**Hand-over after the site visit: side-loading pallet AGV**

The customer runs a pharmaceutical plant and moves pallets between production and store with manned trucks. They want driverless vehicles that follow the guide wires already in the floor, take a pallet on from either side, and hand it over to either side. Other plants have asked for the same, so plan for 40 vehicles a year.

**Load and stations**
- One pallet, 800 x 1,200 mm, up to 1,000 kg, moving along its 1,200 mm side.
- The stations are driven roller stands. Their roller tops lie between 350 and 750 mm above the floor, and they will not be changed. Each stand's frame begins 800 mm from the wire, and its first roller is 850 mm from it.

**Route**
- Level, coated, antistatic floor; indoors, dry. No tyre marks.
- At least 0.8 m/s loaded. It must also back out of dead ends, where slower is fine.
- Charging bays are 3.2 m long, and fire doors are 2.2 m high. Overall width is at most 1.6 m.
- At junctions, a circle of 2.7 m radius about the turning point is free.
- Unladen mass at most 1,800 kg.

**Duty**
- Eight hours on one charge, from the site's 48 V supply.

**People**
- Staff walk in the lanes. Whatever touches a person first must give way until the vehicle stands still. Feet and hands at the loading sides need protection too. ISO 3691-4 applies.

**Money**
- Works cost about €48,000 a vehicle. Special tooling at most €25,000 in all.

**Our means**
- We are a builder of special vehicles, with welding, sheet metal, machining and paint in house. Foundries, moulders, gear cutters, extruders, forges, platers and the usual drive, hydraulic and control suppliers are within reach.

## Design

### What the pallet does to the vehicle

The pallet at rest is the easy case. The hard one is the hand-over: if a stand sits a little low, all 1,000 kg rests for a moment on the last support at the vehicle's edge. That case sizes the deck, the lift, the wheels and the footprint. The other hard case is a person in the lane, which ties speed, brake and bumper depth together.

### Rollers on a mast between two housings

The stands have driven rollers, so a driven roller deck can pass the pallet across. Telescopic forks would also reach the stands, but they add a moving stage and need free space under the pallet.

The deck must move between 350 and 750 mm. A one-tonne scissor lift closes to about 200 mm. On a chassis floor 51 mm high, with 115 mm of deck above it, that gives 366 mm, which is too high for the lowest stand. With a mast at one end of the bay, no lifting gear lies under the deck. The carriage's arms and the deck's motor do, but they sink between the side plates, so the roller tops travel from 305 to 855 mm.

The drive and controls stand in a front housing and the battery in a rear one, with a 1,100 mm bay for mast and deck between. The body is 2,200 mm long and 1,280 mm wide.

### Three wheels

Two driven wheels amidships with castors could turn on the spot, but more than three contacts need springing. One steered drive wheel and two fixed load wheels always stand firmly. The wheelbase is 1,650 mm and the track 1,000 mm. With ±90° of steering, the vehicle turns about the middle of its load wheels and sweeps a radius of 2.37 m.

With the pallet on the end roller, 437 mm off centre, its weight acts 162 mm outside the wheel triangle: 9.81 kN x 0.162 m = 1.6 kN m. The vehicle's estimated 1,550 kg acts about 270 mm inside: 4.1 kN m. The battery at the rear helps here, so cheap, heavy lead cells suit both the cost aim and the balance.

### Chassis

Laser-cut S235 plates are butted together and welded. At 40 sets a year this needs no dies. Beside the bay only 145 mm of side plate remains. The payload puts 535 kg on the load wheels, 1.25 m behind the mast's rear face: 6.6 kN m. The two 10 mm plates alone carry that at 94 MPa. With the pallet on the end roller, its share on the nearer wheel is 6.9 kN, or 8.6 kN m. One plate, with the welded 6 mm floor as its flange, has a section modulus of about 58,000 mm³ and sees about 150 MPa, against 235 at yield.

### Lift

The pallet's centre is 533 mm behind the mast. On the end roller it loads the nearer carriage arm with 13 kN. The arm's upright is 20 x 100 mm: 13 kN x 0.525 m / 33,300 mm³ = 205 MPa. S235 would have almost no reserve, so the arms are S355. Sideways tilt also bends these uprights across their 20 mm; that, and fatigue at the welds of arms, mast and side plates, has to be worked out before release. The mast channels, 100 x 50 mm, take 6.9 kN m at 136 MPa, also in S355. Plate braces from their backs to the side plates take sideways tilt.

Payload and an estimated 200 kg of carriage need 11.8 kN. A 40 mm plunger gives 15 kN at 120 bar. At 7.5 l/min it rises at 100 mm/s. Ball joints at both ends keep side load off the cylinder.

### Deck

Six rollers, 80 x 3 mm, stand 174.6 mm apart, which is eleven chain pitches. One roller under the whole pallet sees 1.2 kN m, or 88 MPa. Each turns on two sealed bearings about a fixed 25 mm axle, so the rotating welds lie near the bearings, where bending is small. The axles drop into open slots and lift out for service.

Moving the pallet needs about 500 N at 5% rolling resistance, or 20 N m. The 370 W gearmotor gives 50 N m and moves it at 0.21 m/s. A retractable steel pin at each end stops the load.

### Drive and steering

Rolling resistance at 2% of 2,550 kg is 500 N, or 75 N m at the 300 mm wheel. A 900 W motor at 1,500 rpm through 23.5:1 gives about 120 N m and 1.0 m/s. Spur and bevel stages share one case, which reaches over the wheel and down beside it. Its bearing bores cross at right angles and its bevels run in oil, so the case is a ductile iron sand casting with 1.5° draft, machined from three sides. Its pattern and core boxes are special tooling.

The brake, not the motor, sizes the gearing: 46 N m x 23.5 = 1,080 N m. The wheel shaft's 34 mm relief then sees 140 MPa in shear, hence 42CrMo4. The bevel teeth see 1,080 N m / 77 mm = 14 kN, still to be cleared with the set's supplier.

Turning on the spot takes about 0.6 x 11.1 kN x 32 mm = 213 N m. The 300 W servo, through 70:1 and 20:96 teeth, gives 240 N m rated and 400 peak. A sealed slewing ring carries the unit. The tyres are antistatic polyurethane.

### Soft ends instead of scanners

Safety scanners at both ends would take a large bite from the cost aim. Instead, each end has a loop of 3 mm polycarbonate, 340 mm deep. It is bent hot over a simple form, 30° more open at each corner than it sits, so it tensions two crossed cords. Contact slackens a cord and opens its switch. Hollow foam guards with contact strips protect the front corners above the loop.

From 1.0 m/s the brake needs 1.0² x 2,550 / (2 x 7,200 N) = 0.18 m, after an estimated 75 mm of reaction.

Rubber safety edges run along both sides. A light barrier over each sill stops the deck before it comes down on a foot.

### Covers, power and wiring

Housings are 3 mm sheet, laser-cut and folded. They clear the welded frame by 3 mm a side, and shims take up its scatter.

Twenty-four 2 V, 320 Ah cells hold 15.4 kWh. Using 80% allows a mean of 1.5 kW for eight hours; steady travel takes about 0.7 kW.

Battery leads and signals run in separate steel ducts under the deck. The traction leads rise along the steering axis and twist there as the unit turns. The deck's cable goes over the mast head and hangs in a loop. A hose joins the pump in the front housing to the cylinder.

Motors, reducers, bevel set, bearings, tyres, cylinder, pump and most controls are bought.

### Building and servicing it

Weld and paint the chassis, then fit the load wheels. Build the drive on a bench and lower it in. The cylinder follows, then the finished carriage goes into the rails from above. Next come battery, equipment bay, shells, wiring, mast head and bumpers. The front hood goes on last, with all its leads in one plug, so it lifts straight off later. Changing the battery means removing the rear hood.

### Check against the brief

The model that follows doesn't yet contain the wider loops called for under soft contact; they hold up its release.

- **Payload, 1,000 kg: to be tested.** Cylinder and deck rollers carry it by calculation; the arms' sideways bending is open. With the pallet on an end roller one axial mast roller sees 5.6 kN and the nearer load wheel about 11.2 kN, which their makers must confirm. With the whole pallet on an end roller, deck sides of S235 would reach about yield beside one threaded hole, though their full section would have 1.9 times the strength needed. They are cut from S355, like the arms, which puts yield at 1.5 times that stress. A load test there comes first.
- **Stations, 350 to 750 mm: met**, 305 to 855 mm. Their first roller lies 850 - 437 = 413 mm past the end roller, under half the pallet's 1,200 mm.
- **Speed, 0.8 m/s: met on the straight, missed in turns**, 1.0 m/s available and 0.9 m/s as limited below; 0.6 m/s in reverse and 0.15 m/s in turns. Turning on the spot at 0.8 m/s would take rubber edges that fold by about 260 mm, for which the width limit leaves no room, so the customer must agree to slow turns, which is still to be asked.
- **Size: met as drawn**, 2.89 m long, 1.43 m wide and 1.94 m high, over edges and sensor leads, against 3.2, 1.6 and 2.2 m. The wider loops have 86 mm a side beyond the rubber edges before they reach the width limit and the stands' frames.
- **Turning circle, 2.7 m: met**, 2.37 m; even square loop corners as wide as the rubber edges would sweep 2.40 m.
- **Following the floor wire: to be tested**, with one guidance antenna at each end.
- **Mass, 1,800 kg: to be tested.** The estimate is 1,550 kg; the first vehicle must be weighed.
- **Eight hours at 48 V: met by calculation.** Steady travel takes 5.6 of the 12.3 kWh usable, and a full lift about 4.4 Wh at the pump's 60 A.
- **No marks, antistatic floor: to be tested** with the chosen tyres.
- **Soft contact until standstill: missed at the sides, and at 1.0 m/s if the tyre skids.** Light barriers on corner rods would put hard clamps up to 50 mm outside the loop, with nothing soft ahead of them, and only 6 mm behind the face of the rubber edges. So the barriers are slim blocks screwed to the housings' sides, and the height sensors sit on the inner faces of flat posts; all of them end 3 mm inside the loop's width. The raised stop pins reach 641.5 mm from the vehicle's middle and the barriers' beams begin at 649.5 mm, so 8 mm is left for welding scatter and sway; a pin in the beam could stop the lift, so this gap must be checked with a loaded deck. The rubber edges themselves stand 56 mm outside it and, struck end-on, may neither fold nor trip, so both loops must bulge far enough to cover their ends; the stroke left at the new corners has to be worked out. In a sideways swing the edges can fold by 47 mm at most, so above 5° of steering the controller holds the drive wheel to 0.15 m/s. Even skidding, it then stops in an estimated 16 mm, which is 19 mm at the edges' front ends, 1.94 m from the turning point; with an estimated 15 mm to trip the edge, that makes 34 mm. At 5° and 0.9 m/s it is 41 mm. A quarter turn on the spot takes 17 s, and both limits are still to be tested. A skidding stop from 1.0 m/s takes an estimated 305 mm. The loop has 318, but the guards only 300. I limit travel to 0.9 m/s until trip tests are done. Reverse needs an estimated 230 mm of the 258 available at a corner. The guards' folding force, estimated under 250 N, is also untested.
- **Feet and hands at the sides, ISO 3691-4: to be tested.**
- **Cost and tooling: not costed.** Lead cells, mechanical bumpers, folded sheet and bought drives serve them. A priced parts list and tooling quotes must first be held against €48,000 and €25,000.

design.py (build123d, millimetres) builds the pieces and their assembly, and ends with product, the parts list, where each made piece names the folder of its shop programs. Its other words: bodies: what moves as one, the first standing still; joins: how the copies of a body hold; joints: a tree, each at 0 in the pose drawn; stops: copies that meet at the end of a range; couples: gears, screws, belts and cables; rolls: how it runs on the floor; cables: drawn only; order: each copy with the way it comes from, and how far; show: about six seconds of the product at work; along: threaded on before the wire is fixed; carries: the load of its use; yearly: how many are made in a year; spec: the ratings, loads, sizes and flows of such a product; drives: what moves each axis; tools: tool points with their payload. Part 1 of 6:

FILE: design.py
"""Side-loading pallet AGV: tricycle chassis, hydraulic lift mast and roller deck between two housings."""

from functools import cache
from math import acos, atan2, cos, degrees, hypot, pi, radians, sin, sqrt, tan

from build123d import *


SIDES = (-1, 1)
UP, DOWN, RIGHT, LEFT, AFT, AHEAD = (0, 0, 1), (0, 0, -1), (1, 0, 0), (-1, 0, 0), (0, 1, 0), (0, -1, 0)
PLAN, SIDE, END = Plane.XY, Plane.YZ, Plane.XZ
PITCH = {3: 0.5, 4: 0.7, 5: 0.8, 6: 1, 8: 1.25, 10: 1.5, 12: 1.75}
CLEARANCE = {3: 3.4, 4: 4.5, 5: 5.5, 6: 6.6, 8: 9, 10: 11, 12: 13.5}
OVERSIZE = {6: 11, 10: 16}  # under a thick washer or a rail, where a folded piece meets a weldment or another folded piece
CUP_GRIP, HUB_GRIP = 0.04, 0.02  # P7 seats for taper roller cups, N7 in the load wheels and the rollers
TYRE_GRIP, TYRE_STRETCH = 0.3, 0.22  # of a press-on tyre on its smooth seat; the steel band is drawn stretched by most of it
LEAD_IN = 1
PANEL_HOLE = 22.3  # IEC 60947-5-1 buttons and lamps

# Body. The origin lies on the floor under the middle of the load bay, and the front is toward -y.
HALF, FRONT, BAY, REAR = 640, -1150, 550, 1050
GROUND, SILL, SKIRT, CREASE, ROOF, BEVEL = 45, 190, 275, 1200, 1450, 25
SKIN, SEAM = 3, 2
INNER = HALF - SKIN
HOOD_HALF, ROOF_JOINT = INNER - SEAM, -640  # the front hood ends ahead of the conduit and the mast head
SETBACK = (ROOF - CREASE) * tan(radians(BEVEL))
FRONT_WALL = -BAY - 1
OPENING_HALF, OPENING_SILL, OPENING_STEP, OPENING_TOP, STEP_LEDGE = 478, 565, 625, 1150, 30
SLOTS, SLOT_TOP, HATCH = (237, 357), 320, (405, 474, 300, 346)
CORD_X, CORD_Z, SWIVEL_H, SWIVEL_R, CORD_SWITCH_L = 372, 527, 24, 7, 100
LOCK_Z, FRONT_LOCK_X, REAR_LOCK_X = 450, 297, 500
GRILLE, GRILLE_PITCH, FAN_PITCH = 150, 136, 105
SIDE_VENT, FAN_AT = (-762, 1140), (-487, 1296)
BUTTON_Y, BUTTON_Z = 810, 955
SHELL_SCREWS = [(-685, 432), (685, 432)]
FRONT_HOOD_SCREWS, REAR_HOOD_SCREWS = [(-665, 1367), (-765, 1402)], [(665, 1367), (820, 1395)]
HOOD_FLANGE_Z = 1345

# Fascia, measured across and up the bevel from the crease
KEYPAD, KEYPAD_AT = (300, 140), (342, 185)
KEYPAD_SCREWS = [(u * 141, v * 60) for u in SIDES for v in SIDES]
KEY_SWITCH_AT, FRONT_BUTTON_AT, REAR_BUTTONS_AT = (346, 70), (-379, 232), [(-555, 226), (555, 226)]
DOOR, DOOR_GAP, DOOR_LOCK_AT = (-192, 143, 68, 222), 1.5, (81, 150)
HINGES_AT = [(DOOR[0], 100), (DOOR[0], 192)]
HINGE_SCREWS = [(u * 14, v * 14) for u in SIDES for v in SIDES]
HINGE_PIN, DOOR_SWING = 6, 110

# Roof fittings
FRONT_STOPS, REAR_STOPS = [(s * 395, -890) for s in SIDES], [(s * 395, 850) for s in SIDES]
FRONT_LAMPS, REAR_LAMPS = [(-560, -890), (0, -950), (560, -890)], [(-545, 850), (0, 850), (545, 850)]
AERIAL_AT, CONDUIT_AT, CONDUIT_D = (-70, -985), (385, -610), 36
MODEM, MODEM_AT = (180, 120, 67), (-538, 630)
MODEM_SCREWS = [(u * 55, v * 40) for u in SIDES for v in SIDES]

# Chassis
PLATE, FLOOR_T = 10, 6
FLOOR = GROUND + FLOOR_T
FIT_GAP, SLOTTED_SHIM = 3, (35, 11)  # folded pieces go over weldments with this gap a side; slotted shims, chosen to suit, fill it at each screw
CHASSIS_HALF = INNER - FIT_GAP
WELL = CHASSIS_HALF - PLATE
WEB_X, WEB_EDGE, WEB_TOP, DRIVE_PLATE_T = 250, 335, 440, 20
DRIVE_TOP = WEB_TOP + DRIVE_PLATE_T
DUCT, DUCT_X = (60, 40, 3), 170
DUCT_Z = FLOOR + DUCT[1] / 2
MOUTH_Z = DUCT_Z + 2
DUCT_MOUTHS = [(s * DUCT_X, MOUTH_Z) for s in SIDES]
STEER_Y, DRIVE_WELL_D = -850, 480  # the drive wheel comes out through the well
DRIVE_BOLTS = [(s * 305, y) for s in SIDES for y in (-200, -70, 70, 200)]
DRIVE_DOWELS = [(s * 305, 0) for s in SIDES]
HOSE_AT, ANTENNA_WAY, WAY_HOLE, TYRE_BAND = (-130, 240), (205, -215), 30, 8

# Load wheels
LOAD_X, LOAD_Y, LOAD_TYRE = 500, 800, (254, 102, 165.1)  # 6 1/2 inch band
LOAD_Z = LOAD_TYRE[0] / 2
CHEEK_T, CHEEK_GAP, AXLE_D, KEEPER_T, KEEPER_BITE = 15, 120, 25, 8, 5
KEEPER_SCREWS = [(s * 25, 22) for s in SIDES]
SMALL_SHIM, WHEEL_PLAY = 1, 0.2  # DIN 988, chosen to suit the welded cheeks; play on each side
SHELF_T = 6
SHELF_TOP = SKIRT + SHELF_T
SHELF_SCREWS_Y = (LOAD_Y - 180, LOAD_Y + 180)
CHEEK_MID = LOAD_X + (CHEEK_GAP + CHEEK_T) / 2

# Drive unit, about the steering axis
DRIVE_TYRE = (300, 127, 203.2)  # 8 inch band
HUB_Z = DRIVE_TYRE[0] / 2
SPUR_M, SPUR_PINION, SPUR_WHEEL = 2, 20, 94
BEVEL_M, BEVEL_PINION, BEVEL_WHEEL, BEVEL_FACE, BEVEL_SHIFT = 3, 12, 60, 26, 0.4
STEER_M, STEER_PINION, STEER_RING = 3, 20, 96
BACKLASH = 0.15
LAY_X = SPUR_M * (SPUR_PINION + SPUR_WHEEL) / 2
STEER_R = STEER_M * (STEER_PINION + STEER_RING) / 2
STEER_ANGLE, ENCODER_ANGLE = 135, 225
PAN_Z, PAN_FLOOR, CASE_TOP, LID_T, RING_T = 310, 323, 362, 20, 20
LID_TOP = CASE_TOP + LID_T
PAN_R, PAN_ROOM_R, PAN_BOLT_R = 122, 99, 111
POT_R, POT_ROOM_R, POT_BOLT_R, POT_BACK, POT_FACE, COVER_THREAD = 113, 94, 104, 72, 160, 15
NOSE_X, OUTER_SEAT, INNER_SEAT, LAY_SEAT, THROAT_D = -24, (75, -13, 7), (68, 85, 104), (62, 250), 50
SEAL_SEAT, CIRCLIP = (80, NOSE_X + 9), (65, 2, 2.15)  # DIN 472: groove diameter, thickness, groove width
NOSE_R, NOSE_ROOM_R, BOSS_R, NECK_R = 49, 30, 46, 43
SPUR_Z, SPUR_FACE, SPUR_HUB, LAY_D, MOTOR_SHAFT = 328, 22, (48, 40), 30, 19
SLEW, SLEW_INNER_R, SLEW_OUTER_R = (170, 300), 98, 134
SLEW_FIT, RING_SPIGOT, SLEW_RECESS, PILOT_L = 0.05, 4, 3, 15  # the ring gear centres in the inner race, the outer race in the drive plate
MOTOR_D, MOTOR_L, MOTOR_PILOT, MOTOR_BOLT_R, MOTOR_BOLT_SINK, BRAKE_BOLT_R = 150, 238, 95, 57.5, 54, 66
FLANGE_X, RIM_WEB, WHEEL_BOLT_R, WHEEL_PILOT = -45, 12, 50, 60
SHAFT_END, CROWN_END = 139, 140
SPLINE, SPLINE_START, RELIEF_D, RELIEF_R = (1.25, 30), 124, 34, 3  # involute, module and teeth; the hob runs out in the relief
SHIM = 2  # DIN 988, chosen to suit: one sets the taper bearings, one the bevel mesh
DOG_R, DOG_L, STOP_ANGLE, SWITCH_ANGLE = LAY_X + PAN_BOLT_R, 42, 106, 94
GEARMOTOR_SCREWS = [(u * 31.5, v * 31.5) for u in SIDES for v in SIDES]
ENCODER_SCREWS = [(u * 26, v * 26) for u in SIDES for v in SIDES]

# Lift
MAST, MAST_X, MAST_TOP = (100, 50, 10.5), 330, 1528
MAST_Y = -BAY + MAST[0] / 2
BRACE_T, BRACE_TIP = 6, (30, 1400)
HEAD_T, HEAD_LOW, HEAD_TOP = 6, 1455, 1543
HEAD_HALF = MAST[0] / 2 + FIT_GAP + HEAD_T
HEAD_SCREW_X, HEAD_SCREW_Z = 300, 1482
POST_SCREWS = [(MAST_Y - 15, z) for z in (1482, 1512)]
DRAW_WIRE_AT, DRAW_WIRE_SCREWS, WIRE_OUTLET = (370, MAST_Y + 44, 1659), [(0, -24), (0, 24)], (10, -14)  # over the mast, behind its post and 69 from the load's lane
WIRE_EYE_AT = (DRAW_WIRE_AT[0] + WIRE_OUTLET[0], DRAW_WIRE_AT[1] + WIRE_OUTLET[1])
STROKE, SEAT_T, BARREL_L, YOKE, YOKE_Z = 550, 20, 682, (60, 50), 800
CYLINDER_Z = FLOOR + SEAT_T
CYLINDER_BOLTS = [(u * 48, v * 28) for u in SIDES for v in SIDES]
ARM_X, ARM_T, ARM_LOW, ARM_TOP, UPRIGHT = 255, 20, 70, 950, (-542, -442)
GUIDE_ROLLER_D, GUIDE_STUD_D = 77.7, 40
GUIDE_PLAY = (MAST[0] - 2 * MAST[2] - GUIDE_ROLLER_D) / 2
GUIDE_ROLLERS = [(MAST_Y - GUIDE_PLAY, 130), (MAST_Y + GUIDE_PLAY, 900)]
DECK_CABLE_D, CLIP_REACH, CLIP_RISE, LOOP_X, LOOP_LOW = 14, 16, 8.5, (100, -70), 640  # the deck's cable hangs from the mast head to the yoke
HEAD_CLIP, YOKE_CLIP = (LOOP_X[0] - CLIP_REACH, HEAD_SCREW_Z), (LOOP_X[1] - CLIP_REACH, YOKE_Z + YOKE[1] / 2)
CABLE_Y = MAST_Y + YOKE[0] / 2 + CLIP_RISE
ARM_CLIPS = [(CABLE_Y - CLIP_REACH, z) for z in (340, 720)]

# Roller deck: chain ISO 606 10B-1
CHAIN_PITCH, CHAIN_ROLLER, CHAIN_WIDTH, SPROCKET_TEETH, SPROCKET_T, SPROCKET_D = 15.875, 10.16, 19.6, 16, 9, 88
SPROCKET_R = CHAIN_PITCH / 2 / sin(pi / SPROCKET_TEETH)
ROLLER_LINKS, DRIVE_LINKS, DRIVE_SLOPE = 11, 9, 3 * 360 / SPROCKET_TEETH
ROLLER_PITCH = ROLLER_LINKS * CHAIN_PITCH
ROLLERS_X = [(k - 2.5) * ROLLER_PITCH for k in range(6)]
ROLLER_D, ROLLER_WALL, ROLLER_Z, ROLLER_AXLE = 80, 3, 265, 25
LANE, DECK_INSIDE, DECK_LOW, DECK_HALF = (-387, 453), (-393, 516), 190, 560
LANE_MID, DECK_MID, SIDES_Y = sum(LANE) / 2, sum(DECK_INSIDE) / 2, (DECK_INSIDE[0] - PLATE / 2, DECK_INSIDE[1] + PLATE / 2)
CHAIN_PLANES, SKIRT_LOW = (472, 499), 218  # 27 apart, as on a sprocket for two single chains
CLIP_SPAN, ROLLER_SHIM = (LANE[0], DECK_INSIDE[1] - 6), 2  # 0 to 4 of shims at the plain end take up the welded roller's length, and leave 0.2 to 0.5 of end play
ROLLER_SPAN, ROLLER_RIM, ROLLER_SPIGOT, ROLLER_NECK, ROLLER_BORE = (CLIP_SPAN[0] + ROLLER_SHIM, CLIP_SPAN[1]), 5, 12, 62, 40
TUBE_SPAN, AXLE_SPAN = (ROLLER_SPAN[0] + ROLLER_RIM, LANE[1] - 8), (SIDES_Y[0] - 8, SIDES_Y[1] + 8)
AXLE_FLAT, AXLE_HOLE, AXLE_CLIP = (3, 15), 8, (23.9, 1.2, 1.3)  # depth and length; DIN 471: groove diameter, thickness, groove width
GUIDE_TOP, GUIDE_LIP, GUIDE_BACKS, GUIDE_SCREWS_X = 328, 18, (-437, 540), [s * x for s in SIDES for x in (175, 350, 480)]
FLARE_X, FLARE_L, FLARE = 500, 100, 15  # each end of a guide opens 26
TIE_X, TIE_T, TIE_R, TIE_TOP, TIE_EDGE = 520, 5, 6.5, 284, 552  # all that lies ahead of the end rollers stays 15 below them
COVER, COVER_OFFSET, COVER_SCREWS = (482, 585, 150), 207, [(541, -55), (541, 55)]
SENSOR_Z, SENSOR_SCREWS, SENSOR_LEAD_X = 240, [(0, -12), (0, 12)], 552
LINK_LENS_X, LENS_X = 567, 590
DECK_MOTOR_Y, DECK_MOTOR_BOLT_R = 448, 40
CHAIN_WAY = (cos(radians(DRIVE_SLOPE)), 0, sin(radians(DRIVE_SLOPE)))
DECK_MOTOR_X, DECK_MOTOR_Z = ROLLERS_X[-1] - DRIVE_LINKS * CHAIN_PITCH * CHAIN_WAY[0], ROLLER_Z - DRIVE_LINKS * CHAIN_PITCH * CHAIN_WAY[2]
CHAIN_TAKE_UP = 2  # each way, in the motor plate's slots
CHAIN_GUARD, CHAIN_GUARD_T, CHAIN_GUARD_SCREWS = (322, 466), 2, [(345, 202), (443, 202)]
STOP_AT, STOP_LEAN = (599, 240), 20  # the pins lean out, 1224 apart at the rollers' top, and their links stay 70 inside the sills
STOP_D, STOP_TIP, STOP_STROKE, BLOCK_Y, BLOCK_T, BLOCK_NOSE, LINK_T = 20, 40, 60, (-30, 90), 20, 22, 8  # raised, the pins stand 30 above the rollers and end 8 inside the side beams
ACTUATOR, ACTUATOR_Y = (40, 70, 90), 55
ACTUATOR_LOW = -BLOCK_T - ACTUATOR[2]
LINK_Z = ACTUATOR_LOW - STOP_STROKE - 4 - LINK_T
ACTUATOR_SCREWS = [(0, ACTUATOR_Y + s * 24) for s in SIDES]
JUNCTION, JUNCTION_AT, JUNCTION_SCREWS = (120, 80, 55), (-250, 135), [(-70, 0), (70, 0)]

# Battery: 24 cells to IEC 60254-2
CELL, CELLS_A_ROW, POLE_H, TRAY_T, TRAY_H, BATTERY_Y = (83, 198, 400), 12, 20, 4, 440, 772
POLE_Y = (CELL[1] - CELL[0]) / 2
PACKING_T = 5  # sheets of 2 to 10, chosen to suit and pushed in last; with them drawn, a bulged cell lifts out
CELLS_HALF = (CELL[0] * CELLS_A_ROW / 2, CELL[1])
TRAY_HALF = tuple(half + PACKING_T + 0.5 for half in CELLS_HALF)
TRAY_LAND = 6  # for the fillet weld outside each wall
TRAY_SCREWS = [(u * (TRAY_HALF[0] + TRAY_T + 30), v * 110) for u in SIDES for v in SIDES]
PLUG_AT, FUSE_AT, TRAY_FITTING_SCREWS = (230, 200), (215, 370), [(0, -45), (0, 45)]
SOCKET_AT, SOCKET_SCREWS = (437, 42), [(-38, 0), (38, 0)]  # the charging socket looks through the rear hatch
WATER_AT = (-sum(SLOTS) / 2, 22)  # and the coupling that waters the cells through a slot
TRAY_WALL_SCREWS = [(x + u, z + v) for (x, z), screws in ((PLUG_AT, TRAY_FITTING_SCREWS), (FUSE_AT, TRAY_FITTING_SCREWS), (SOCKET_AT, SOCKET_SCREWS), (WATER_AT, SOCKET_SCREWS)) for u, v in screws]

# Equipment bay
TUBE, BAY_Y, BAY_TOP, POSTS_X, BAY_BOLTS_X = (20, 50, 2), -1120, 1170, (-243, -14, 520), (-70, 230)
BAY_BACK = BAY_Y + TUBE[1] / 2
RACK_RAIL, RACK_RAILS_Z, RACK_SCREWS_X, RACK_LUG_X = (10, 20), (624, 986), (90, 455), 138
RACK, RACK_FRONT, RACK_BACK, RACK_FACE, RACK_T = (55, 490, 640, 970), -1140, -1000, -1134, 2
RACK_SPACERS = [(x, z) for x in (80, 465) for z in (665, 945)]
RACK_PLUGS, RACK_BUTTONS, RACK_LEDS = [(256, 869), (256, 747), (346, 753)], [(100, 875), (200, 875)], [(465, z) for z in (730, 750, 770)] + [(424, 800)]
CARD, CARD_AT, CARD_SPACER, CARD_SCREWS = (120, 220), (150, 830), 30, [(u * 50, v * 100) for u in SIDES for v in SIDES]
COMPUTER, COMPUTER_AT, COMPUTER_SCREWS = (200, 230, 60), (345, 805), [(u * 85, v * 100) for u in SIDES for v in SIDES]
RELAY_BOARD, RELAY_AT, RELAY_SCREWS = (90, 260), (-183, 780), [(u * 39, v) for u in SIDES for v in (-124, 0, 124)]
RELAY_PLUGS_Y, CARD_PLUGS_Y = (95, 32, -30, -95), (-75, 80)
RACK_WAY, RACK_WAY_D = (CARD_AT[0], CARD_AT[1] - CARD_PLUGS_Y[0]), 40
RELAY_PANEL_SCREWS, ISOLATOR_AT, ISOLATOR_SCREWS = [(BAY_BACK + 27, z) for z in (640, 825, 1015)], (-188, 970), [(-27, -27), (27, 27)]
BOARD_T, PARTITION_T, RELAY_PANEL_T = 1.6, 4, 4
PARTITION_X = POSTS_X[0] - TUBE[0] / 2 - PARTITION_T
HOOD_PLUG_AT = (-1060, 1100)  # all leads of the front hood end in one plug, just inside the front opening
PUMP_AT, PUMP_BOLTS, PUMP_AXIS_X, PUMP_SCREWS = (-960, 740), [(-40, 0), (40, 0)], -72, [(u * 55, v * 55) for u in SIDES for v in SIDES]
PANEL, PANEL_T, PANEL_GAP = (590, 760, 1380), 8, 10  # the drives' heat sink
PANEL_FACE = FRONT_WALL - PANEL_GAP - PANEL_T
PANEL_SCREWS = [(x, z) for x in (-440, 0, 440) for z in (790, 1350)]
DEVICES = {  # width, height, depth, places on the panel
    "Traction drive": (150, 220, 70, [(70, 1030)]),
    "Servo drive": (110, 170, 60, [(240, 1030), (380, 1030)]),
    "Pump drive": (110, 170, 60, [(-370, 1030)]),
    "Safety relay": (45, 100, 90, [(-300, 1280)]),
    "Edge monitor": (45, 100, 90, [(-230, 1280)]),
    "Converter": (90, 200, 60, [(510, 1030)]),
    "Contactor": (70, 110, 70, [(-110, 1030), (-230, 1030)]),
    "Fuse block": (110, 90, 45, [(-20, 860)]),
    "Precharge unit": (90, 70, 40, [(-300, 820)]),
    "Terminal strip": (520, 70, 45, [(100, 1280)]),
    "Horn": (80, 80, 45, [(-420, 1280)]),
}
REAR_STRIP_AT = (0, 1250)  # 500 above the gassing cells

# Bumpers, guards, rails and posts
BAND_HALF, BAND_REACH, BAND_R, BAND_T, BAND_Z = 652, 340, 160, 3, (60, 325)
BAND_SPRING = 30  # each corner is formed so many degrees more open than it sits: the band bows out, and pulls each cord with 21 N
BAND_MID = sum(BAND_Z) / 2
BRACKET_H, BRACKET_FOOT, BRACKET_T, BRACKET_BOLTS, BAND_SCREWS = 200, 160, 6, [(590, -55), (590, 55)], [(38, z) for z in (-75, 0, 75)]
BRACKET_LEG = 56  # the band's ends are clamped beside the body, behind the end plate, so that no steel stands in its stroke
TAB_X, TAB_Z, TAB = 222, 288, (26, 50, 6)
GUARD_Z, GUARD_REACH, GUARD_TIP, CARRIER_TOP, CARRIER_LEG, GUARD_STUDS_Z = (385, 1460), 330, 90, 1495, 20, (440, 780, 1120)
GUARD_WALL, GUARD_RIVETS = 8, [(-13, z) for z in (535, 1185)]
GUARD_X, GUARD_W, GUARD_LEAD, MAT_T = (HALF + OPENING_HALF) / 2, HALF - OPENING_HALF, (30, sum(GUARD_Z) / 2), 3
RAIL_Y, RAIL_L, RAIL_Z, RAIL, EDGE_REACH = -95, 2090, 66, (14, 44), 74
RAIL_SCREWS_Y, EDGE_LEAD_Y, LEAD_HOLE = (-1000, -600, -200, 200, 600, 1000), -940, 12
SIDE_BEAM, SIDE_BEAM_SCREWS, SIDE_BEAMS_Y, BEAM_Z = (40, 20, 15), [(-14, 0), (14, 0)], (-1120, 1000), 385  # a light barrier runs along each open side, inside the loops' width
SIDE_BEAM_LENS = (12, 5)  # height over the housing's wall, and diameter: it looks past the raised stop pins
SIDE_BEAM_TAIL = SKIN + 5  # its lead leaves through the housing's wall
SILL_LIP, SILL_BEAM, SILL_BEAM_Y, SILL_LENS_Z, SILL_BEAM_SCREWS = (20, 490), (12, 30, 24), 523, 15, [(0, -9), (0, 9)]  # a second barrier runs just over each sill, where the deck comes down
SILL_LEADS = [(s * 596, SILL + SILL_LENS_Z) for s in SIDES]
POST, POST_Y, POST_Z, POST_BOLTS_Z, POST_CABLE_Z, EYE_Z = (15, 30), 935, (930, 1915), (990, 1200), 1250, 1880  # flat, to stay inside the loops' width
EYE_SCREWS_Z = (-18, 18)
FENDER_HALF, FENDER_Y, FENDER_T = 135, (-300, 35), 15
ANTENNA, ANTENNA_Y, ANTENNA_T, ANTENNA_WINDOW = (260, 40, 40), 70, 10, (-145, 145, 40, 120)  # behind the end plate, out of the bumper's stroke
CARRIER, CARRIER_BOLTS, ANTENNA_SCREWS = (-200, 200, 38, 100), [(u * 175, y) for u in SIDES for y in (52, 86)], [(u * 115, 0) for u in SIDES]


# ---------------------------------------------------------------- features

def ring(radius, count, first=0):
    return [(radius * cos(a), radius * sin(a)) for a in (radians(first + 360 * k / count) for k in range(count))]


def polar(radius, angle):
    return ring(radius, 1, angle)[0]


def moved(points, u, v):
    return [(p + u, q + v) for p, q in points]


LID_SCREWS = [polar(PAN_BOLT_R, a) for a in (90, 150, 210, 270)] + moved([polar(PAN_BOLT_R, a) for a in (-90, -45, 45, 90)], LAY_X, 0)
LID_DOWELS = moved([polar(PAN_BOLT_R, a) for a in (-22, 68)], LAY_X, 0)
SLEW_INNER, SLEW_OUTER, RING_DOWELS = ring(SLEW_INNER_R, 8, 22.5), ring(SLEW_OUTER_R, 8, 22.5), ring(SLEW_INNER_R, 2, 45)
MOTOR_SCREWS, BRAKE_SCREWS = ring(MOTOR_BOLT_R, 4, 45), ring(BRAKE_BOLT_R, 3, 60)
COVER_BOLTS, WHEEL_BOLTS, DECK_MOTOR_BOLTS = ring(POT_BOLT_R, 8, 22.5), ring(WHEEL_BOLT_R, 5), ring(DECK_MOTOR_BOLT_R, 4, 45)
OIL_PLUGS, BREATHER_AT = [(0, -10), (0, -80)], (0, 70)  # level, drain and filler; the oil stands 20 over the lowest rollers of both taper bearings, and the spur pair runs in grease
HARD_STOPS, END_SWITCHES = [polar(DOG_R, s * STOP_ANGLE) for s in SIDES], [polar(DOG_R, s * SWITCH_ANGLE) for s in SIDES]
GRILLE_SCREWS = [(u * GRILLE_PITCH / 2, v * GRILLE_PITCH / 2) for u in SIDES for v in SIDES]
FAN_SCREWS = [(u * FAN_PITCH / 2, v * FAN_PITCH / 2) for u in SIDES for v in SIDES]
FASCIA = Plane((0, FRONT, CREASE), x_dir=RIGHT, z_dir=(0, -cos(radians(BEVEL)), sin(radians(BEVEL))))
REAR_BEVEL = Plane((0, REAR, CREASE), x_dir=LEFT, z_dir=(0, cos(radians(BEVEL)), sin(radians(BEVEL))))


def eased(corners):
    """For each corner (u, v), (u, v, radius) or (u, v, -chamfer): where its edge ends, the middle of its arc, and where the next edge starts."""
    points = [Vector(*c[:2]) for c in corners]
    for k, corner in enumerate(corners):
        here, size = points[k], corner[2] if len(corner) > 2 else 0
        back, on = (points[k - 1] - here).normalized(), (points[(k + 1) % len(points)] - here).normalized()
        if size > 0:
            half = acos(back.dot(on)) / 2
            yield here + back * (size / tan(half)), here + (back + on).normalized() * (size / sin(half) - size), here + on * (size / tan(half))
        else:
            yield here - back * size, None, here - on * size


def outline(*corners):
    """A face through corners, rounded or chamfered as they say."""
    bits, edges = list(eased(corners)), []
    for (start, middle, end), following in zip(bits, bits[1:] + bits[:1]):
        if middle is not None:
            edges.append(Edge.make_three_point_arc(start, middle, end))
        edges += [Edge.make_line(a, b) for a, b in ((start, start if middle is not None else end), (end, following[0])) if (b - a).length > 1e-6]
    return Face(Wire(edges))


def window(u0, u1, v0, v1, radius=0):
    return outline((u0, v0, radius), (u1, v0, radius), (u1, v1, radius), (u0, v1, radius))


def folded(points, thickness, radius):
    """The section of a bent sheet: points follow one face, the metal lies to their left, and radius is the inside one."""
    points = [Vector(*p) for p in points]
    ways = [(b - a).normalized() for a, b in zip(points, points[1:])]
    near, far = [], []
    for here, before, after in zip(points, ways[:1] + ways, ways + ways[-1:]):
        turn = before.cross(after).Z
        other = here + Vector(-before.Y - after.Y, before.X + after.X) * (thickness / (1 + before.dot(after)))
        outer, inner = (radius + thickness, radius) if turn > 1e-6 else (radius, radius + thickness) if turn < -1e-6 else (0, 0)
        near.append((here.X, here.Y, outer))
        far.append((other.X, other.Y, inner))
    return outline(*near, *far[::-1])


def normal(plane):
    return Vector(AFT) if plane is END else plane.z_dir


def spots(plane, level, points):
    """Points of a plane, at a level along x, y or z (along its normal, if it is slanted)."""
    return [plane.from_local_coords(tuple(p)) + normal(plane) * level for p in points]


def prism(face, plane, start, end, mode=Mode.ADD):
    extrude(Pos(normal(plane) * min(start, end)) * (plane * face), abs(end - start), dir=normal(plane), mode=mode)


def pocket(face, plane, start, end):
    prism(face, plane, start, end, Mode.SUBTRACT)


def block(x0, x1, y0, y1, z0, z1, mode=Mode.ADD):
    prism(window(x0, x1, y0, y1), PLAN, z0, z1, mode)


def bosses(points, d, plane, start, end, mode=Mode.ADD):
    with Locations(*[Plane(p, z_dir=normal(plane)) for p in spots(plane, (start + end) / 2, points)]):
        Cylinder(d / 2, abs(end - start), mode=mode)


def holes(points, d, plane, start, end):
    bosses(points, d, plane, start, end, Mode.SUBTRACT)


def tapped(points, d, plane, start, end):
    """Blind threads from start to end, with the tap drill three pitches deeper."""
    holes(points, d, plane, start, end)
    holes(points, round(d - PITCH[d] + 0.001, 1), plane, end, end + 3 * PITCH[d] * (1 if end > start else -1))


def turned(profile, mode=Mode.ADD, at=PLAN):
    """A profile of (radius, height) about the z of a plane."""
    revolve(at.location * (END * outline(*profile)), Axis(at.origin, at.z_dir), mode=mode)


def lead_in(points, d, plane, level, way, size=LEAD_IN):
    """Chamfers the mouths of bores at a level; way is the sign of the way in."""
    for point in spots(plane, level, points):
        turned([(0, 0), (d / 2 + size, 0), (d / 2, size), (0, size)], Mode.SUBTRACT, Plane(point, z_dir=normal(plane) * way))


def hexagon(across_flats, corners=6):
    return outline(*ring(across_flats / 2 / cos(pi / corners), corners))


def sleeve(bore, outside, length, chamfer=0.5):
    return [(bore / 2, 0, -chamfer), (outside / 2, 0, -chamfer), (outside / 2, length, -chamfer), (bore / 2, length, -chamfer)]


def half_angle(radius, pitch_r, thickness):
    """Half the angle of a 20 degree involute tooth at a radius."""
    involute = lambda a: tan(a) - a
    return thickness / 2 / pitch_r + involute(radians(20)) - involute(acos(min(1, pitch_r * cos(radians(20)) / radius)))


def gear(module, teeth, backlash=BACKLASH):
    """The outline of a spur gear, with a tooth on x."""
    pitch_r = module * teeth / 2
    root, tip, thickness = pitch_r - 1.25 * module, pitch_r + module, pi * module / 2 - backlash
    low = max(root + 0.25 * module, pitch_r * cos(radians(20)))
    flank = [(r, half_angle(r, pitch_r, thickness)) for r in (low + (tip - low) * (k / 4) ** 1.5 for k in range(5))]
    foot, edges = flank[0][1] + 0.08 * module / root, []
    for k in range(teeth):
        at = lambda r, a: Vector(r * cos(2 * pi * k / teeth + a), r * sin(2 * pi * k / teeth + a))
        edges += [Edge.make_line(at(root, -foot), at(low, -flank[0][1])), Edge.make_spline([at(r, -a) for r, a in flank]),
                  Edge.make_three_point_arc(at(tip, -flank[-1][1]), at(tip, 0), at(tip, flank[-1][1])),
                  Edge.make_spline([at(r, a) for r, a in flank[::-1]]), Edge.make_line(at(low, flank[0][1]), at(root, foot)),
                  Edge.make_three_point_arc(at(root, foot), at(root, pi / teeth), at(root, 2 * pi / teeth - foot))]
    return Face(Wire(edges))


def bevel_teeth(teeth, mate, shift, first):
    """Straight bevel teeth whose cone has its apex at the origin and opens toward +z; and the root cone's toe and heel as (radius, height)."""
    cone, reach = atan2(teeth, mate), BEVEL_M * hypot(teeth, mate) / 2
    virtual, toe = reach * tan(cone), 1 - BEVEL_FACE / reach
    root, tip = virtual - (1.2 - shift) * BEVEL_M, virtual + (1 + shift) * BEVEL_M
    thickness = BEVEL_M * (pi / 2 + 2 * shift * tan(radians(20))) - BACKLASH
    flank = [(r * cos(a) - virtual, r * sin(a)) for r in (root - 0.5 + (tip - root + 0.5) * k / 5 for k in range(6)) for a in [half_angle(r, virtual, thickness)]]
    on_cone = lambda rise, across, size: Vector(reach * sin(cone) + rise * cos(cone), across, reach * cos(cone) - rise * sin(cone)) * size
    section = flank + [(rise, -across) for rise, across in flank[::-1]]
    tooth = Solid.make_loft([Wire.make_polygon([on_cone(*p, size) for p in section]) for size in (toe + 0.002, 0.998)], ruled=True)
    ends = [on_cone(root - virtual, 0, size) for size in (toe, 1)]
    return [Rot(0, 0, first + 360 * k / teeth) * tooth for k in range(teeth)], [(p.X, p.Z) for p in ends]


def sprocket():
    """The outline of a chain wheel, with a roller's seat on y."""
    seat, tip, edges = CHAIN_ROLLER / 2 + 0.12, SPROCKET_D / 2 + 0.5, []
    swing = acos((SPROCKET_R ** 2 + (CHAIN_PITCH - seat) ** 2 - tip ** 2) / (2 * SPROCKET_R * (CHAIN_PITCH - seat))) - (pi / 2 - pi / SPROCKET_TEETH)
    centres = [Vector(*p) for p in ring(SPROCKET_R, SPROCKET_TEETH, 90)]
    for k, here in enumerate(centres):
        before, after = centres[k - 1], centres[(k + 1) % SPROCKET_TEETH]
        flank = lambda pivot, other, turn: [pivot + (other - pivot).normalized().rotate(Axis.Z, turn * degrees(swing) * f) * (CHAIN_PITCH - seat) for f in (0, 0.5, 1)]
        rising, falling = flank(after, here, 1), flank(here, after, -1)[::-1]
        edges += [Edge.make_three_point_arc(here + (before - here).normalized() * seat, here - here.normalized() * seat, rising[0]),
                  Edge.make_three_point_arc(*rising), Edge.make_line(rising[2], falling[0]), Edge.make_three_point_arc(*falling)]
    return Face(Wire(edges))


# Parallel keys to DIN 6885, by shaft: width, height, depth in the shaft, length
KEYS = {19: (6, 6, 3.5, 32), 22: (6, 6, 3.5, 40), 25: (8, 7, 4, 32), 30: (8, 7, 4, 56)}


def key_shape(shaft):
    width, length = KEYS[shaft][0], KEYS[shaft][3]
    return window(-width / 2, width / 2, -length / 2, length / 2, width / 2)


def keyway_top(shaft):
    return shaft / 2 - KEYS[shaft][2] + KEYS[shaft][1] + 0.3


def keyseat(shaft, height):
    pocket(Pos(0, height) * key_shape(shaft), SIDE, shaft / 2 - KEYS[shaft][2], shaft / 2 + 1)


def keyway(shaft, start, end):
    block(0, keyway_top(shaft), -KEYS[shaft][0] / 2, KEYS[shaft][0] / 2, start, end, Mode.SUBTRACT)


# ---------------------------------------------------------------- chassis

def make_floor_plate():
    with BuildPart() as plate:
        block(-WELL, WELL, FRONT + PLATE, REAR - PLATE, 0, FLOOR_T)
        holes([(0, STEER_Y)], DRIVE_WELL_D, PLAN, 0, FLOOR_T)
        for s in SIDES:
            pocket(Pos(s * LOAD_X, LOAD_Y) * window(-55, 55, -134, 134, 10), PLAN, 0, FLOOR_T)
        for end in (Pos(0, FRONT), Pos(0, REAR) * Rot(0, 0, 180)):
            pocket(end * window(*ANTENNA_WINDOW, 10), PLAN, 0, FLOOR_T)
        pocket(window(-330, 330, LOAD_Y - 170, LOAD_Y + 90, 40), PLAN, 0, FLOOR_T)
        holes([(x, FRONT + y) for x, y in CARRIER_BOLTS] + [(x, REAR - y) for x, y in CARRIER_BOLTS], 6, PLAN, 0, FLOOR_T)
    return plate.part


def make_side_plate():
    with BuildPart() as plate:
        prism(outline((FRONT + PLATE, GROUND), (REAR - PLATE, GROUND), (REAR - PLATE, SKIRT), (900, SKIRT), (760, DRIVE_TOP), (BAY + PLATE, DRIVE_TOP),
                      (BAY + PLATE, SKIRT), (BAY, SKIRT), (BAY, SILL, 10), (-BAY, SILL, 10), (-BAY, DRIVE_TOP), (-760, DRIVE_TOP), (-900, SKIRT), (FRONT + PLATE, SKIRT)), SIDE, 0, PLATE)
        holes(SHELL_SCREWS, 10, SIDE, 0, PLATE)
        holes([(RAIL_Y + y, RAIL_Z) for y in RAIL_SCREWS_Y], 6, SIDE, 0, PLATE)
        holes([(RAIL_Y + EDGE_LEAD_Y, RAIL_Z)], LEAD_HOLE, SIDE, 0, PLATE)
        tapped([p for s in SIDES for p in moved(SILL_BEAM_SCREWS, PLATE / 2, s * SILL_BEAM_Y)], 4, PLAN, SILL, SILL - 9)
    return plate.part


def make_end_plate():
    with BuildPart() as plate:
        block(-CHASSIS_HALF, CHASSIS_HALF, 0, PLATE, GROUND, SKIRT)
        holes([(s * x, BAND_MID + z) for s in SIDES for x, z in BRACKET_BOLTS], 8, END, 0, PLATE)
    return plate.part


def bulkhead(top):
    block(-WELL, WELL, 0, PLATE, FLOOR, top)
    holes(DUCT_MOUTHS, WAY_HOLE, END, 0, PLATE)
    holes(SILL_LEADS, LEAD_HOLE, END, 0, PLATE)


def make_front_bulkhead():
    with BuildPart() as plate:
        bulkhead(DRIVE_TOP)
        holes([HOSE_AT], WAY_HOLE, END, 0, PLATE)
    return plate.part


def make_rear_bulkhead():
    with BuildPart() as plate:
        bulkhead(SKIRT)
    return plate.part


def make_drive_web():
    half = STEER_Y - FRONT - PLATE
    with BuildPart() as web:
        prism(folded([(WEB_EDGE, WEB_TOP), (WEB_X, WEB_TOP), (WEB_X, FLOOR)], PLATE, 12), END, -half, half)
        for s in SIDES:
            pocket(Pos(s * 135, 0) * window(-90, 90, 120, 350, 40), SIDE, WEB_X, WEB_X + PLATE)
        holes(DRIVE_BOLTS[4:], 10, PLAN, WEB_TOP - PLATE, WEB_TOP)
        holes(DRIVE_DOWELS[1:], 8, PLAN, WEB_TOP - PLATE, WEB_TOP)
    return web.part


def make_wheel_cheek():
    half = LOAD_Y - BAY - PLATE
    with BuildPart() as cheek:
        block(0, CHEEK_T, -half, half, FLOOR, SKIRT)
        for s in SIDES:
            pocket(Pos(s * 140, 0) * window(-60, 60, 90, 215, 30), SIDE, 0, CHEEK_T)
        holes([(0, LOAD_Z)], AXLE_D, SIDE, 0, CHEEK_T)
        for level, way in ((0, 1), (CHEEK_T, -1)):
            lead_in([(0, LOAD_Z)], AXLE_D, SIDE, level, way)
        holes(moved(KEEPER_SCREWS, 0, LOAD_Z), 8, SIDE, 0, CHEEK_T)
        tapped([(CHEEK_T / 2, y - LOAD_Y) for y in SHELF_SCREWS_Y], 6, PLAN, SKIRT, SKIRT - 16)
    return cheek.part


def box_tube(width, height, wall, plane, start, end):
    prism(window(-width / 2, width / 2, -height / 2, height / 2, 2 * wall), plane, start, end)
    pocket(window(wall - width / 2, width / 2 - wall, wall - height / 2, height / 2 - wall, wall), plane, start, end)


def make_duct():
    with BuildPart() as duct:
        box_tube(*DUCT, END, -BAY, BAY)
    return duct.part


def make_mast_rail():
    """Its back is at x = 0."""
    depth, flange, wall = MAST
    with BuildPart() as rail:
        block(-flange, 0, -depth / 2, depth / 2, FLOOR, MAST_TOP)
        block(-flange, -wall, wall - depth / 2, depth / 2 - wall, FLOOR, MAST_TOP, Mode.SUBTRACT)
        holes([(HEAD_SCREW_X - MAST_X, HEAD_SCREW_Z)], 10, END, -depth / 2, depth / 2)
        holes(moved(POST_SCREWS, -MAST_Y, 0), 8, SIDE, -wall, 0)
    return rail.part


def make_mast_brace():
    """Takes the sideways tilt of a pallet on the end roller from the rail's back to the side plate."""
    with BuildPart() as brace:
        prism(outline((MAST_X, FLOOR, -12), (WELL, FLOOR, -12), (WELL, SILL), (MAST_X + BRACE_TIP[0], BRACE_TIP[1], 10), (MAST_X, BRACE_TIP[1])), END, -BRACE_T / 2, BRACE_T / 2)
    return brace.part


def make_cylinder_seat():
    with BuildPart() as seat:
        block(-80, 80, -BAY - MAST_Y, 55, 0, SEAT_T)
        holes(CYLINDER_BOLTS, 10, PLAN, 0, SEAT_T)
    return seat.part


def make_battery_shelf():
    ears = (HATCH[1] - 4, REAR_LOCK_X + 50)
    with BuildPart() as shelf:
        prism(outline((-590, BAY + 12, 10), (590, BAY + 12, 10), (590, REAR - 30), (240, REAR - 30), (240, REAR - 65, 15), (-240, REAR - 65, 15), (-240, REAR - 30), (-590, REAR - 30)), PLAN, SKIRT, SHELF_TOP)
        for s in SIDES:
            prism(folded([(REAR - 40, SKIRT), (REAR - SKIN, SKIRT), (REAR - SKIN, LOCK_Z + 30)], SHELF_T, 8), SIDE, s * ears[0], s * ears[1])
            pocket(Pos(s * 190, BATTERY_Y) * window(-140, 140, -110, 110, 40), PLAN, SKIRT, SHELF_TOP)
        holes([(s * REAR_LOCK_X, LOCK_Z) for s in SIDES], CLEARANCE[10], END, REAR - 20, REAR)
        holes([(s * CHEEK_MID, y) for s in SIDES for y in SHELF_SCREWS_Y], CLEARANCE[6], PLAN, SKIRT, SHELF_TOP)
        holes(moved(TRAY_SCREWS, 0, BATTERY_Y), CLEARANCE[10], PLAN, SKIRT, SHELF_TOP)
    return shelf.part


# ---------------------------------------------------------------- load wheels

LOAD_BEARING = (AXLE_D, 62, 17)
HUB_SEAT = (LOAD_BEARING[1] - HUB_GRIP) / 2
WHEEL_HUB = [(HUB_SEAT, 0, -1), ((LOAD_TYRE[2] + TYRE_GRIP) / 2, 0, -1.5), ((LOAD_TYRE[2] + TYRE_GRIP) / 2, LOAD_TYRE[1], -1.5), (HUB_SEAT, LOAD_TYRE[1], -1),
             (HUB_SEAT, LOAD_TYRE[1] - LOAD_BEARING[2]), (27, LOAD_TYRE[1] - LOAD_BEARING[2]), (27, LOAD_BEARING[2]), (HUB_SEAT, LOAD_BEARING[2])]
AXLE_END = 10
WHEEL_PIN = [(0, 0), (AXLE_D / 2 - 0.02, 0, -1), (AXLE_D / 2 - 0.02, AXLE_END + KEEPER_T + 2 * CHEEK_T + CHEEK_GAP + 2, -1), (0, AXLE_END + KEEPER_T + 2 * CHEEK_T + CHEEK_GAP + 2)]
WHEEL_SPACER = sleeve(25.3, 34, (CHEEK_GAP - LOAD_TYRE[1]) / 2 - SMALL_SHIM - WHEEL_PLAY)
BEARING_SPACER = sleeve(25.3, 34, LOAD_TYRE[1] - 2 * LOAD_BEARING[2])


def make_turned(profile):
    with BuildPart() as piece:
        turned(profile)
    return piece.part


def make_wheel_hub():
    return make_turned(WHEEL_HUB)


def make_wheel_spacer():
    return make_turned(WHEEL_SPACER)


def make_bearing_spacer():
    return make_turned(BEARING_SPACER)


def make_wheel_pin():
    with BuildPart() as pin:
        turned(WHEEL_PIN)
        block(AXLE_D / 2 - KEEPER_BITE, AXLE_D, -AXLE_D, AXLE_D, AXLE_END - 0.2, AXLE_END + KEEPER_T + 0.2, Mode.SUBTRACT)  # keeper slot to DIN 15058
    return pin.part


def make_keeper():
    with BuildPart() as keeper:
        prism(window(-40, 40, AXLE_D / 2 - KEEPER_BITE + 0.2, 36, 2), SIDE, -KEEPER_T, 0)
        holes(KEEPER_SCREWS, CLEARANCE[8], SIDE, -KEEPER_T, 0)
    return keeper.part


# ---------------------------------------------------------------- drive unit

WHEEL_AXIS = Plane((0, 0, HUB_Z), x_dir=UP, z_dir=RIGHT)
LAY_AXIS = Plane((LAY_X, 0, 0))


DRAFT = 1.5


def drafted(plane, level, way):
    """Cuts away what lies beyond a level of z (PLAN) or x (SIDE), with draft to both sides of the parting at y = 0."""
    roof = [(y, level - way * abs(y) * tan(radians(DRAFT))) for y in (-130, 0, 130)] + [(y, level + way * 20) for y in (130, -130)]
    pocket(outline(*(roof if plane is PLAN else [p[::-1] for p in roof])), SIDE if plane is PLAN else PLAN, -400, 400)


def make_pot(stock):
    with BuildPart() as pot:
        turned([(0, POT_BACK - 3), (POT_ROOM_R + 8, POT_BACK - 3, 12), (POT_ROOM_R + 8, POT_FACE - 29, 4), (POT_R, POT_FACE - 21, 3), (POT_R, POT_FACE + 2 * stock), (0, POT_FACE + 2 * stock)], at=WHEEL_AXIS)
        drafted(SIDE, POT_BACK - 2, -1)
        turned([(0, NOSE_X - 2 * stock), (NOSE_R, NOSE_X - 2 * stock), (NOSE_R + 8, POT_BACK - 10, 10), (NOSE_R + 18, POT_BACK + 4), (0, POT_BACK + 4)], at=WHEEL_AXIS)
        if stock:
            drafted(SIDE, POT_FACE + 2 * stock - 0.5, 1)
            drafted(SIDE, NOSE_X - 1.5 * stock, -1)
    return pot.part


def gear_case_body(stock=0):
    """The outside of the casting: a pan for the spur stage, a neck for the layshaft and a pot for the crown wheel."""
    for axis in (PLAN, LAY_AXIS):
        turned([(0, PAN_Z - 4), (PAN_ROOM_R + 9, PAN_Z - 4, 10), (PAN_ROOM_R + 9, CASE_TOP - 29, 4), (PAN_R, CASE_TOP - 20, 3), (PAN_R, CASE_TOP + 2 * stock), (0, CASE_TOP + 2 * stock)], at=axis)
    drafted(PLAN, PAN_Z - 3, -1)
    if stock:
        drafted(PLAN, CASE_TOP + 2 * stock - 0.5, 1)
    turned([(0, HUB_Z + 60), (NECK_R, HUB_Z + 60), (NECK_R, PAN_Z - 25, 20), (NECK_R + 12, PAN_Z + 5), (0, PAN_Z + 5)], at=LAY_AXIS)
    add(make_pot(stock))
    prism(outline((LAY_X - 30, 0), (LAY_X - 22, 84, 3), (LAY_X - 14, 84, 3), (LAY_X - 6, 0), (LAY_X - 14, -84, 3), (LAY_X - 22, -84, 3)), PLAN, HUB_Z + 40, PAN_Z + 5)  # side ribs


def pan_room(mode, prints=0):
    for axis in (PLAN, LAY_AXIS):
        turned([(0, PAN_FLOOR), (PAN_ROOM_R, PAN_FLOOR, 4), (PAN_ROOM_R, CASE_TOP + prints), (0, CASE_TOP + prints)], mode, axis)


def pot_room(mode, prints=0):
    boss = INNER_SEAT[2] + (3 if prints else 0)
    turned([(0, NOSE_X - prints), (NOSE_ROOM_R, NOSE_X - prints), (NOSE_ROOM_R, boss), (BOSS_R, boss), (BOSS_R, POT_BACK + 12, 4), (POT_ROOM_R, POT_BACK + 12, 6), (POT_ROOM_R, POT_FACE + prints), (0, POT_FACE + prints)], mode, WHEEL_AXIS)


def make_gear_case():
    hub = [(0, HUB_Z)]
    with BuildPart() as case:
        gear_case_body()
        pan_room(Mode.SUBTRACT)
        pot_room(Mode.SUBTRACT)
        holes(hub, SEAL_SEAT[0], SIDE, NOSE_X, SEAL_SEAT[1])
        holes(hub, OUTER_SEAT[0] - CUP_GRIP, SIDE, SEAL_SEAT[1], OUTER_SEAT[2])
        holes(hub, INNER_SEAT[0] - CUP_GRIP, SIDE, *INNER_SEAT[1:])
        holes([(LAY_X, 0)], LAY_SEAT[0], PLAN, LAY_SEAT[1], PAN_FLOOR)
        holes([(LAY_X, 0)], THROAT_D, PLAN, HUB_Z + 80, LAY_SEAT[1])
        holes([(LAY_X, 0)], CIRCLIP[0], PLAN, CIRCLIP_TOP - CIRCLIP[2], CIRCLIP_TOP)
        lead_in(hub, SEAL_SEAT[0], SIDE, NOSE_X, 1)
        lead_in(hub, OUTER_SEAT[0] - CUP_GRIP, SIDE, SEAL_SEAT[1], 1, LEAD_IN / 2)
        lead_in(hub, INNER_SEAT[0] - CUP_GRIP, SIDE, INNER_SEAT[2], -1)
        lead_in([(LAY_X, 0)], LAY_SEAT[0], PLAN, PAN_FLOOR, -1)
        tapped(LID_SCREWS + [(DOG_R, 0)], 8, PLAN, CASE_TOP, CASE_TOP - 13)
        holes(LID_DOWELS, 8, PLAN, CASE_TOP, CASE_TOP - 13)
        tapped(moved(COVER_BOLTS, 0, HUB_Z), 6, SIDE, POT_FACE, POT_FACE - COVER_THREAD)
    return case.part


LAY_BEARING, LID_BEARING, COUNTERBORE = (LAY_D, LAY_SEAT[0], 25), (20, 47, 14), (15, 9)
CIRCLIP_TOP = LAY_SEAT[1] + LAY_BEARING[2] + CIRCLIP[1]  # the circlip takes the bevel pinion's thrust from the spherical roller bearing
LID_SEAT = LID_BEARING[2] + 0.3  # the upper bearing floats

def make_case_lid():
    with BuildPart() as lid:
        prism(window(-PAN_R, LAY_X + PAN_R, -PAN_R, PAN_R, PAN_R), PLAN, 0, LID_T)
        holes([(0, 0)], MOTOR_PILOT, PLAN, 0, LID_T)
        holes([(LAY_X, 0)], LID_BEARING[1], PLAN, 0, LID_SEAT)
        holes([(LAY_X, 0)], 38, PLAN, 0, LID_SEAT + 1)
        lead_in([(0, 0)], MOTOR_PILOT, PLAN, LID_T, -1)
        lead_in([(LAY_X, 0)], LID_BEARING[1], PLAN, 0, 1)
        holes(LID_SCREWS + [(DOG_R, 0)], CLEARANCE[8], PLAN, 0, LID_T)
        holes(LID_SCREWS, COUNTERBORE[0], PLAN, LID_T - COUNTERBORE[1], LID_T)
        holes(LID_DOWELS + RING_DOWELS + MOTOR_SCREWS, 8, PLAN, 0, LID_T)
        holes(SLEW_INNER, 12, PLAN, 0, LID_T)
    return lid.part


GASKET_T, CASE_COVER_T = 1, 12


def make_case_cover():
    with BuildPart() as cover:
        bosses([(0, 0)], 2 * POT_R, SIDE, 0, CASE_COVER_T)
        holes(COVER_BOLTS, CLEARANCE[6], SIDE, 0, CASE_COVER_T)
        holes(OIL_PLUGS + [BREATHER_AT], 12, SIDE, 0, CASE_COVER_T)
    return cover.part


def make_cover_gasket():
    with BuildPart() as gasket:
        bosses([(0, 0)], 2 * POT_R, SIDE, 0, GASKET_T)
        holes([(0, 0)], 2 * POT_ROOM_R, SIDE, 0, GASKET_T)
        holes(COVER_BOLTS, CLEARANCE[6], SIDE, 0, GASKET_T)
    return gasket.part


SEAL_D, HUB_JOURNAL, CROWN_JOURNAL, RELIEF_START = 55, 45.03, 40, INNER_SEAT[2] + SHIM + 1
WHEEL_SHAFT = [(0, FLANGE_X - 10), (WHEEL_PILOT / 2 - 0.02, FLANGE_X - 10, -1), (WHEEL_PILOT / 2 - 0.02, FLANGE_X), (65, FLANGE_X, -1), (65, FLANGE_X + 15, -1), (SEAL_D / 2, FLANGE_X + 15),
               (SEAL_D / 2, OUTER_SEAT[1], -1), (HUB_JOURNAL / 2, OUTER_SEAT[1]), (HUB_JOURNAL / 2, OUTER_SEAT[2] + 1), (22.1, OUTER_SEAT[2] + 5), (22.1, INNER_SEAT[1] - SHIM),
               (CROWN_JOURNAL / 2, INNER_SEAT[1] - SHIM), (CROWN_JOURNAL / 2, SHAFT_END, -1), (0, SHAFT_END)]
RIM_R, RIM_HALF = (DRIVE_TYRE[2] + TYRE_GRIP) / 2, DRIVE_TYRE[1] / 2
RIM = [(WHEEL_PILOT / 2, FLANGE_X - RIM_WEB, -1), (RIM_R - 14, FLANGE_X - RIM_WEB), (RIM_R - 10, -RIM_HALF), (RIM_R, -RIM_HALF, -1.5), (RIM_R, RIM_HALF, -1.5),
       (RIM_R - 10, RIM_HALF, -1), (RIM_R - 14, FLANGE_X, -4), (WHEEL_PILOT / 2, FLANGE_X, -1)]
CROWN_WASHER = sleeve(13, 50, 6)
LAY_SPACER = sleeve(LAY_D + 0.3, 38, SPUR_Z - SPUR_HUB[1] - LAY_SEAT[1] - LAY_BEARING[2])
STOP_DOG = sleeve(CLEARANCE[8], 24, DOG_L, 1)


def make_wheel_shaft():
    with BuildPart() as shaft:
        turned(WHEEL_SHAFT)
        turned([(RELIEF_D / 2, RELIEF_START, RELIEF_R), (CROWN_JOURNAL, RELIEF_START), (CROWN_JOURNAL, SPLINE_START), (RELIEF_D / 2, SPLINE_START, RELIEF_R)], Mode.SUBTRACT)
        pocket(window(-25, 25, -25, 25) - gear(*SPLINE), PLAN, SPLINE_START - RELIEF_R, SHAFT_END)
        holes(WHEEL_BOLTS, 12, PLAN, FLANGE_X, FLANGE_X + 15)
        tapped([(0, 0)], 12, PLAN, SHAFT_END, SHAFT_END - 27)
    return shaft.part


def make_rim():
    with BuildPart() as rim:
        turned(RIM)
        holes(WHEEL_BOLTS, CLEARANCE[12], PLAN, -RIM_HALF, FLANGE_X)
    return rim.part


def make_crown_washer():
    return make_turned(CROWN_WASHER)


def make_lay_spacer():
    return make_turned(LAY_SPACER)


def make_stop_dog():
    return make_turned(STOP_DOG)


# Pinions with a hub: module, teeth, face, bore, hub diameter, whole length, set screw and its height
MOTOR_GEAR = (SPUR_M, SPUR_PINION, SPUR_FACE + 4, MOTOR_SHAFT, 34, 42, 5, 34)
STEER_GEAR = (STEER_M, STEER_PINION, 18, 22, 42, 52, 6, 36)
ENCODER_GEAR = (STEER_M, STEER_PINION, 18, 10, 32, 52, 6, 36)
WEB_HOLES, WEB_HOLE_D = ring(55, 6, 30), 24


def pinion_blank(module, teeth, face, bore, hub, length, *_):
    return [(bore / 2, 0, -0.5), (module * (teeth + 2) / 2, 0), (module * (teeth + 2) / 2, face), (hub / 2, face), (hub / 2, length, -1), (bore / 2, length, -0.5)]


def make_pinion(module, teeth, face, bore, hub, length, screw, screw_z):
    with BuildPart() as pinion:
        prism(gear(module, teeth), PLAN, 0, face)
        turned([(0, face), (hub / 2, face), (hub / 2, length, -1), (0, length)])
        turned([(0, 0), (bore / 2 + 0.5, 0), (bore / 2, 0.5), (bore / 2, length - 0.5), (bore / 2 + 0.5, length), (0, length)], Mode.SUBTRACT)
        if bore in KEYS:
            keyway(bore, 0, length)
        holes([(0, screw_z)], screw, SIDE, -hub, 0)
    return pinion.part


def make_motor_pinion():
    return make_pinion(*MOTOR_GEAR)


def make_steering_pinion():
    return make_pinion(*STEER_GEAR)


def make_encoder_pinion():
    return make_pinion(*ENCODER_GEAR)
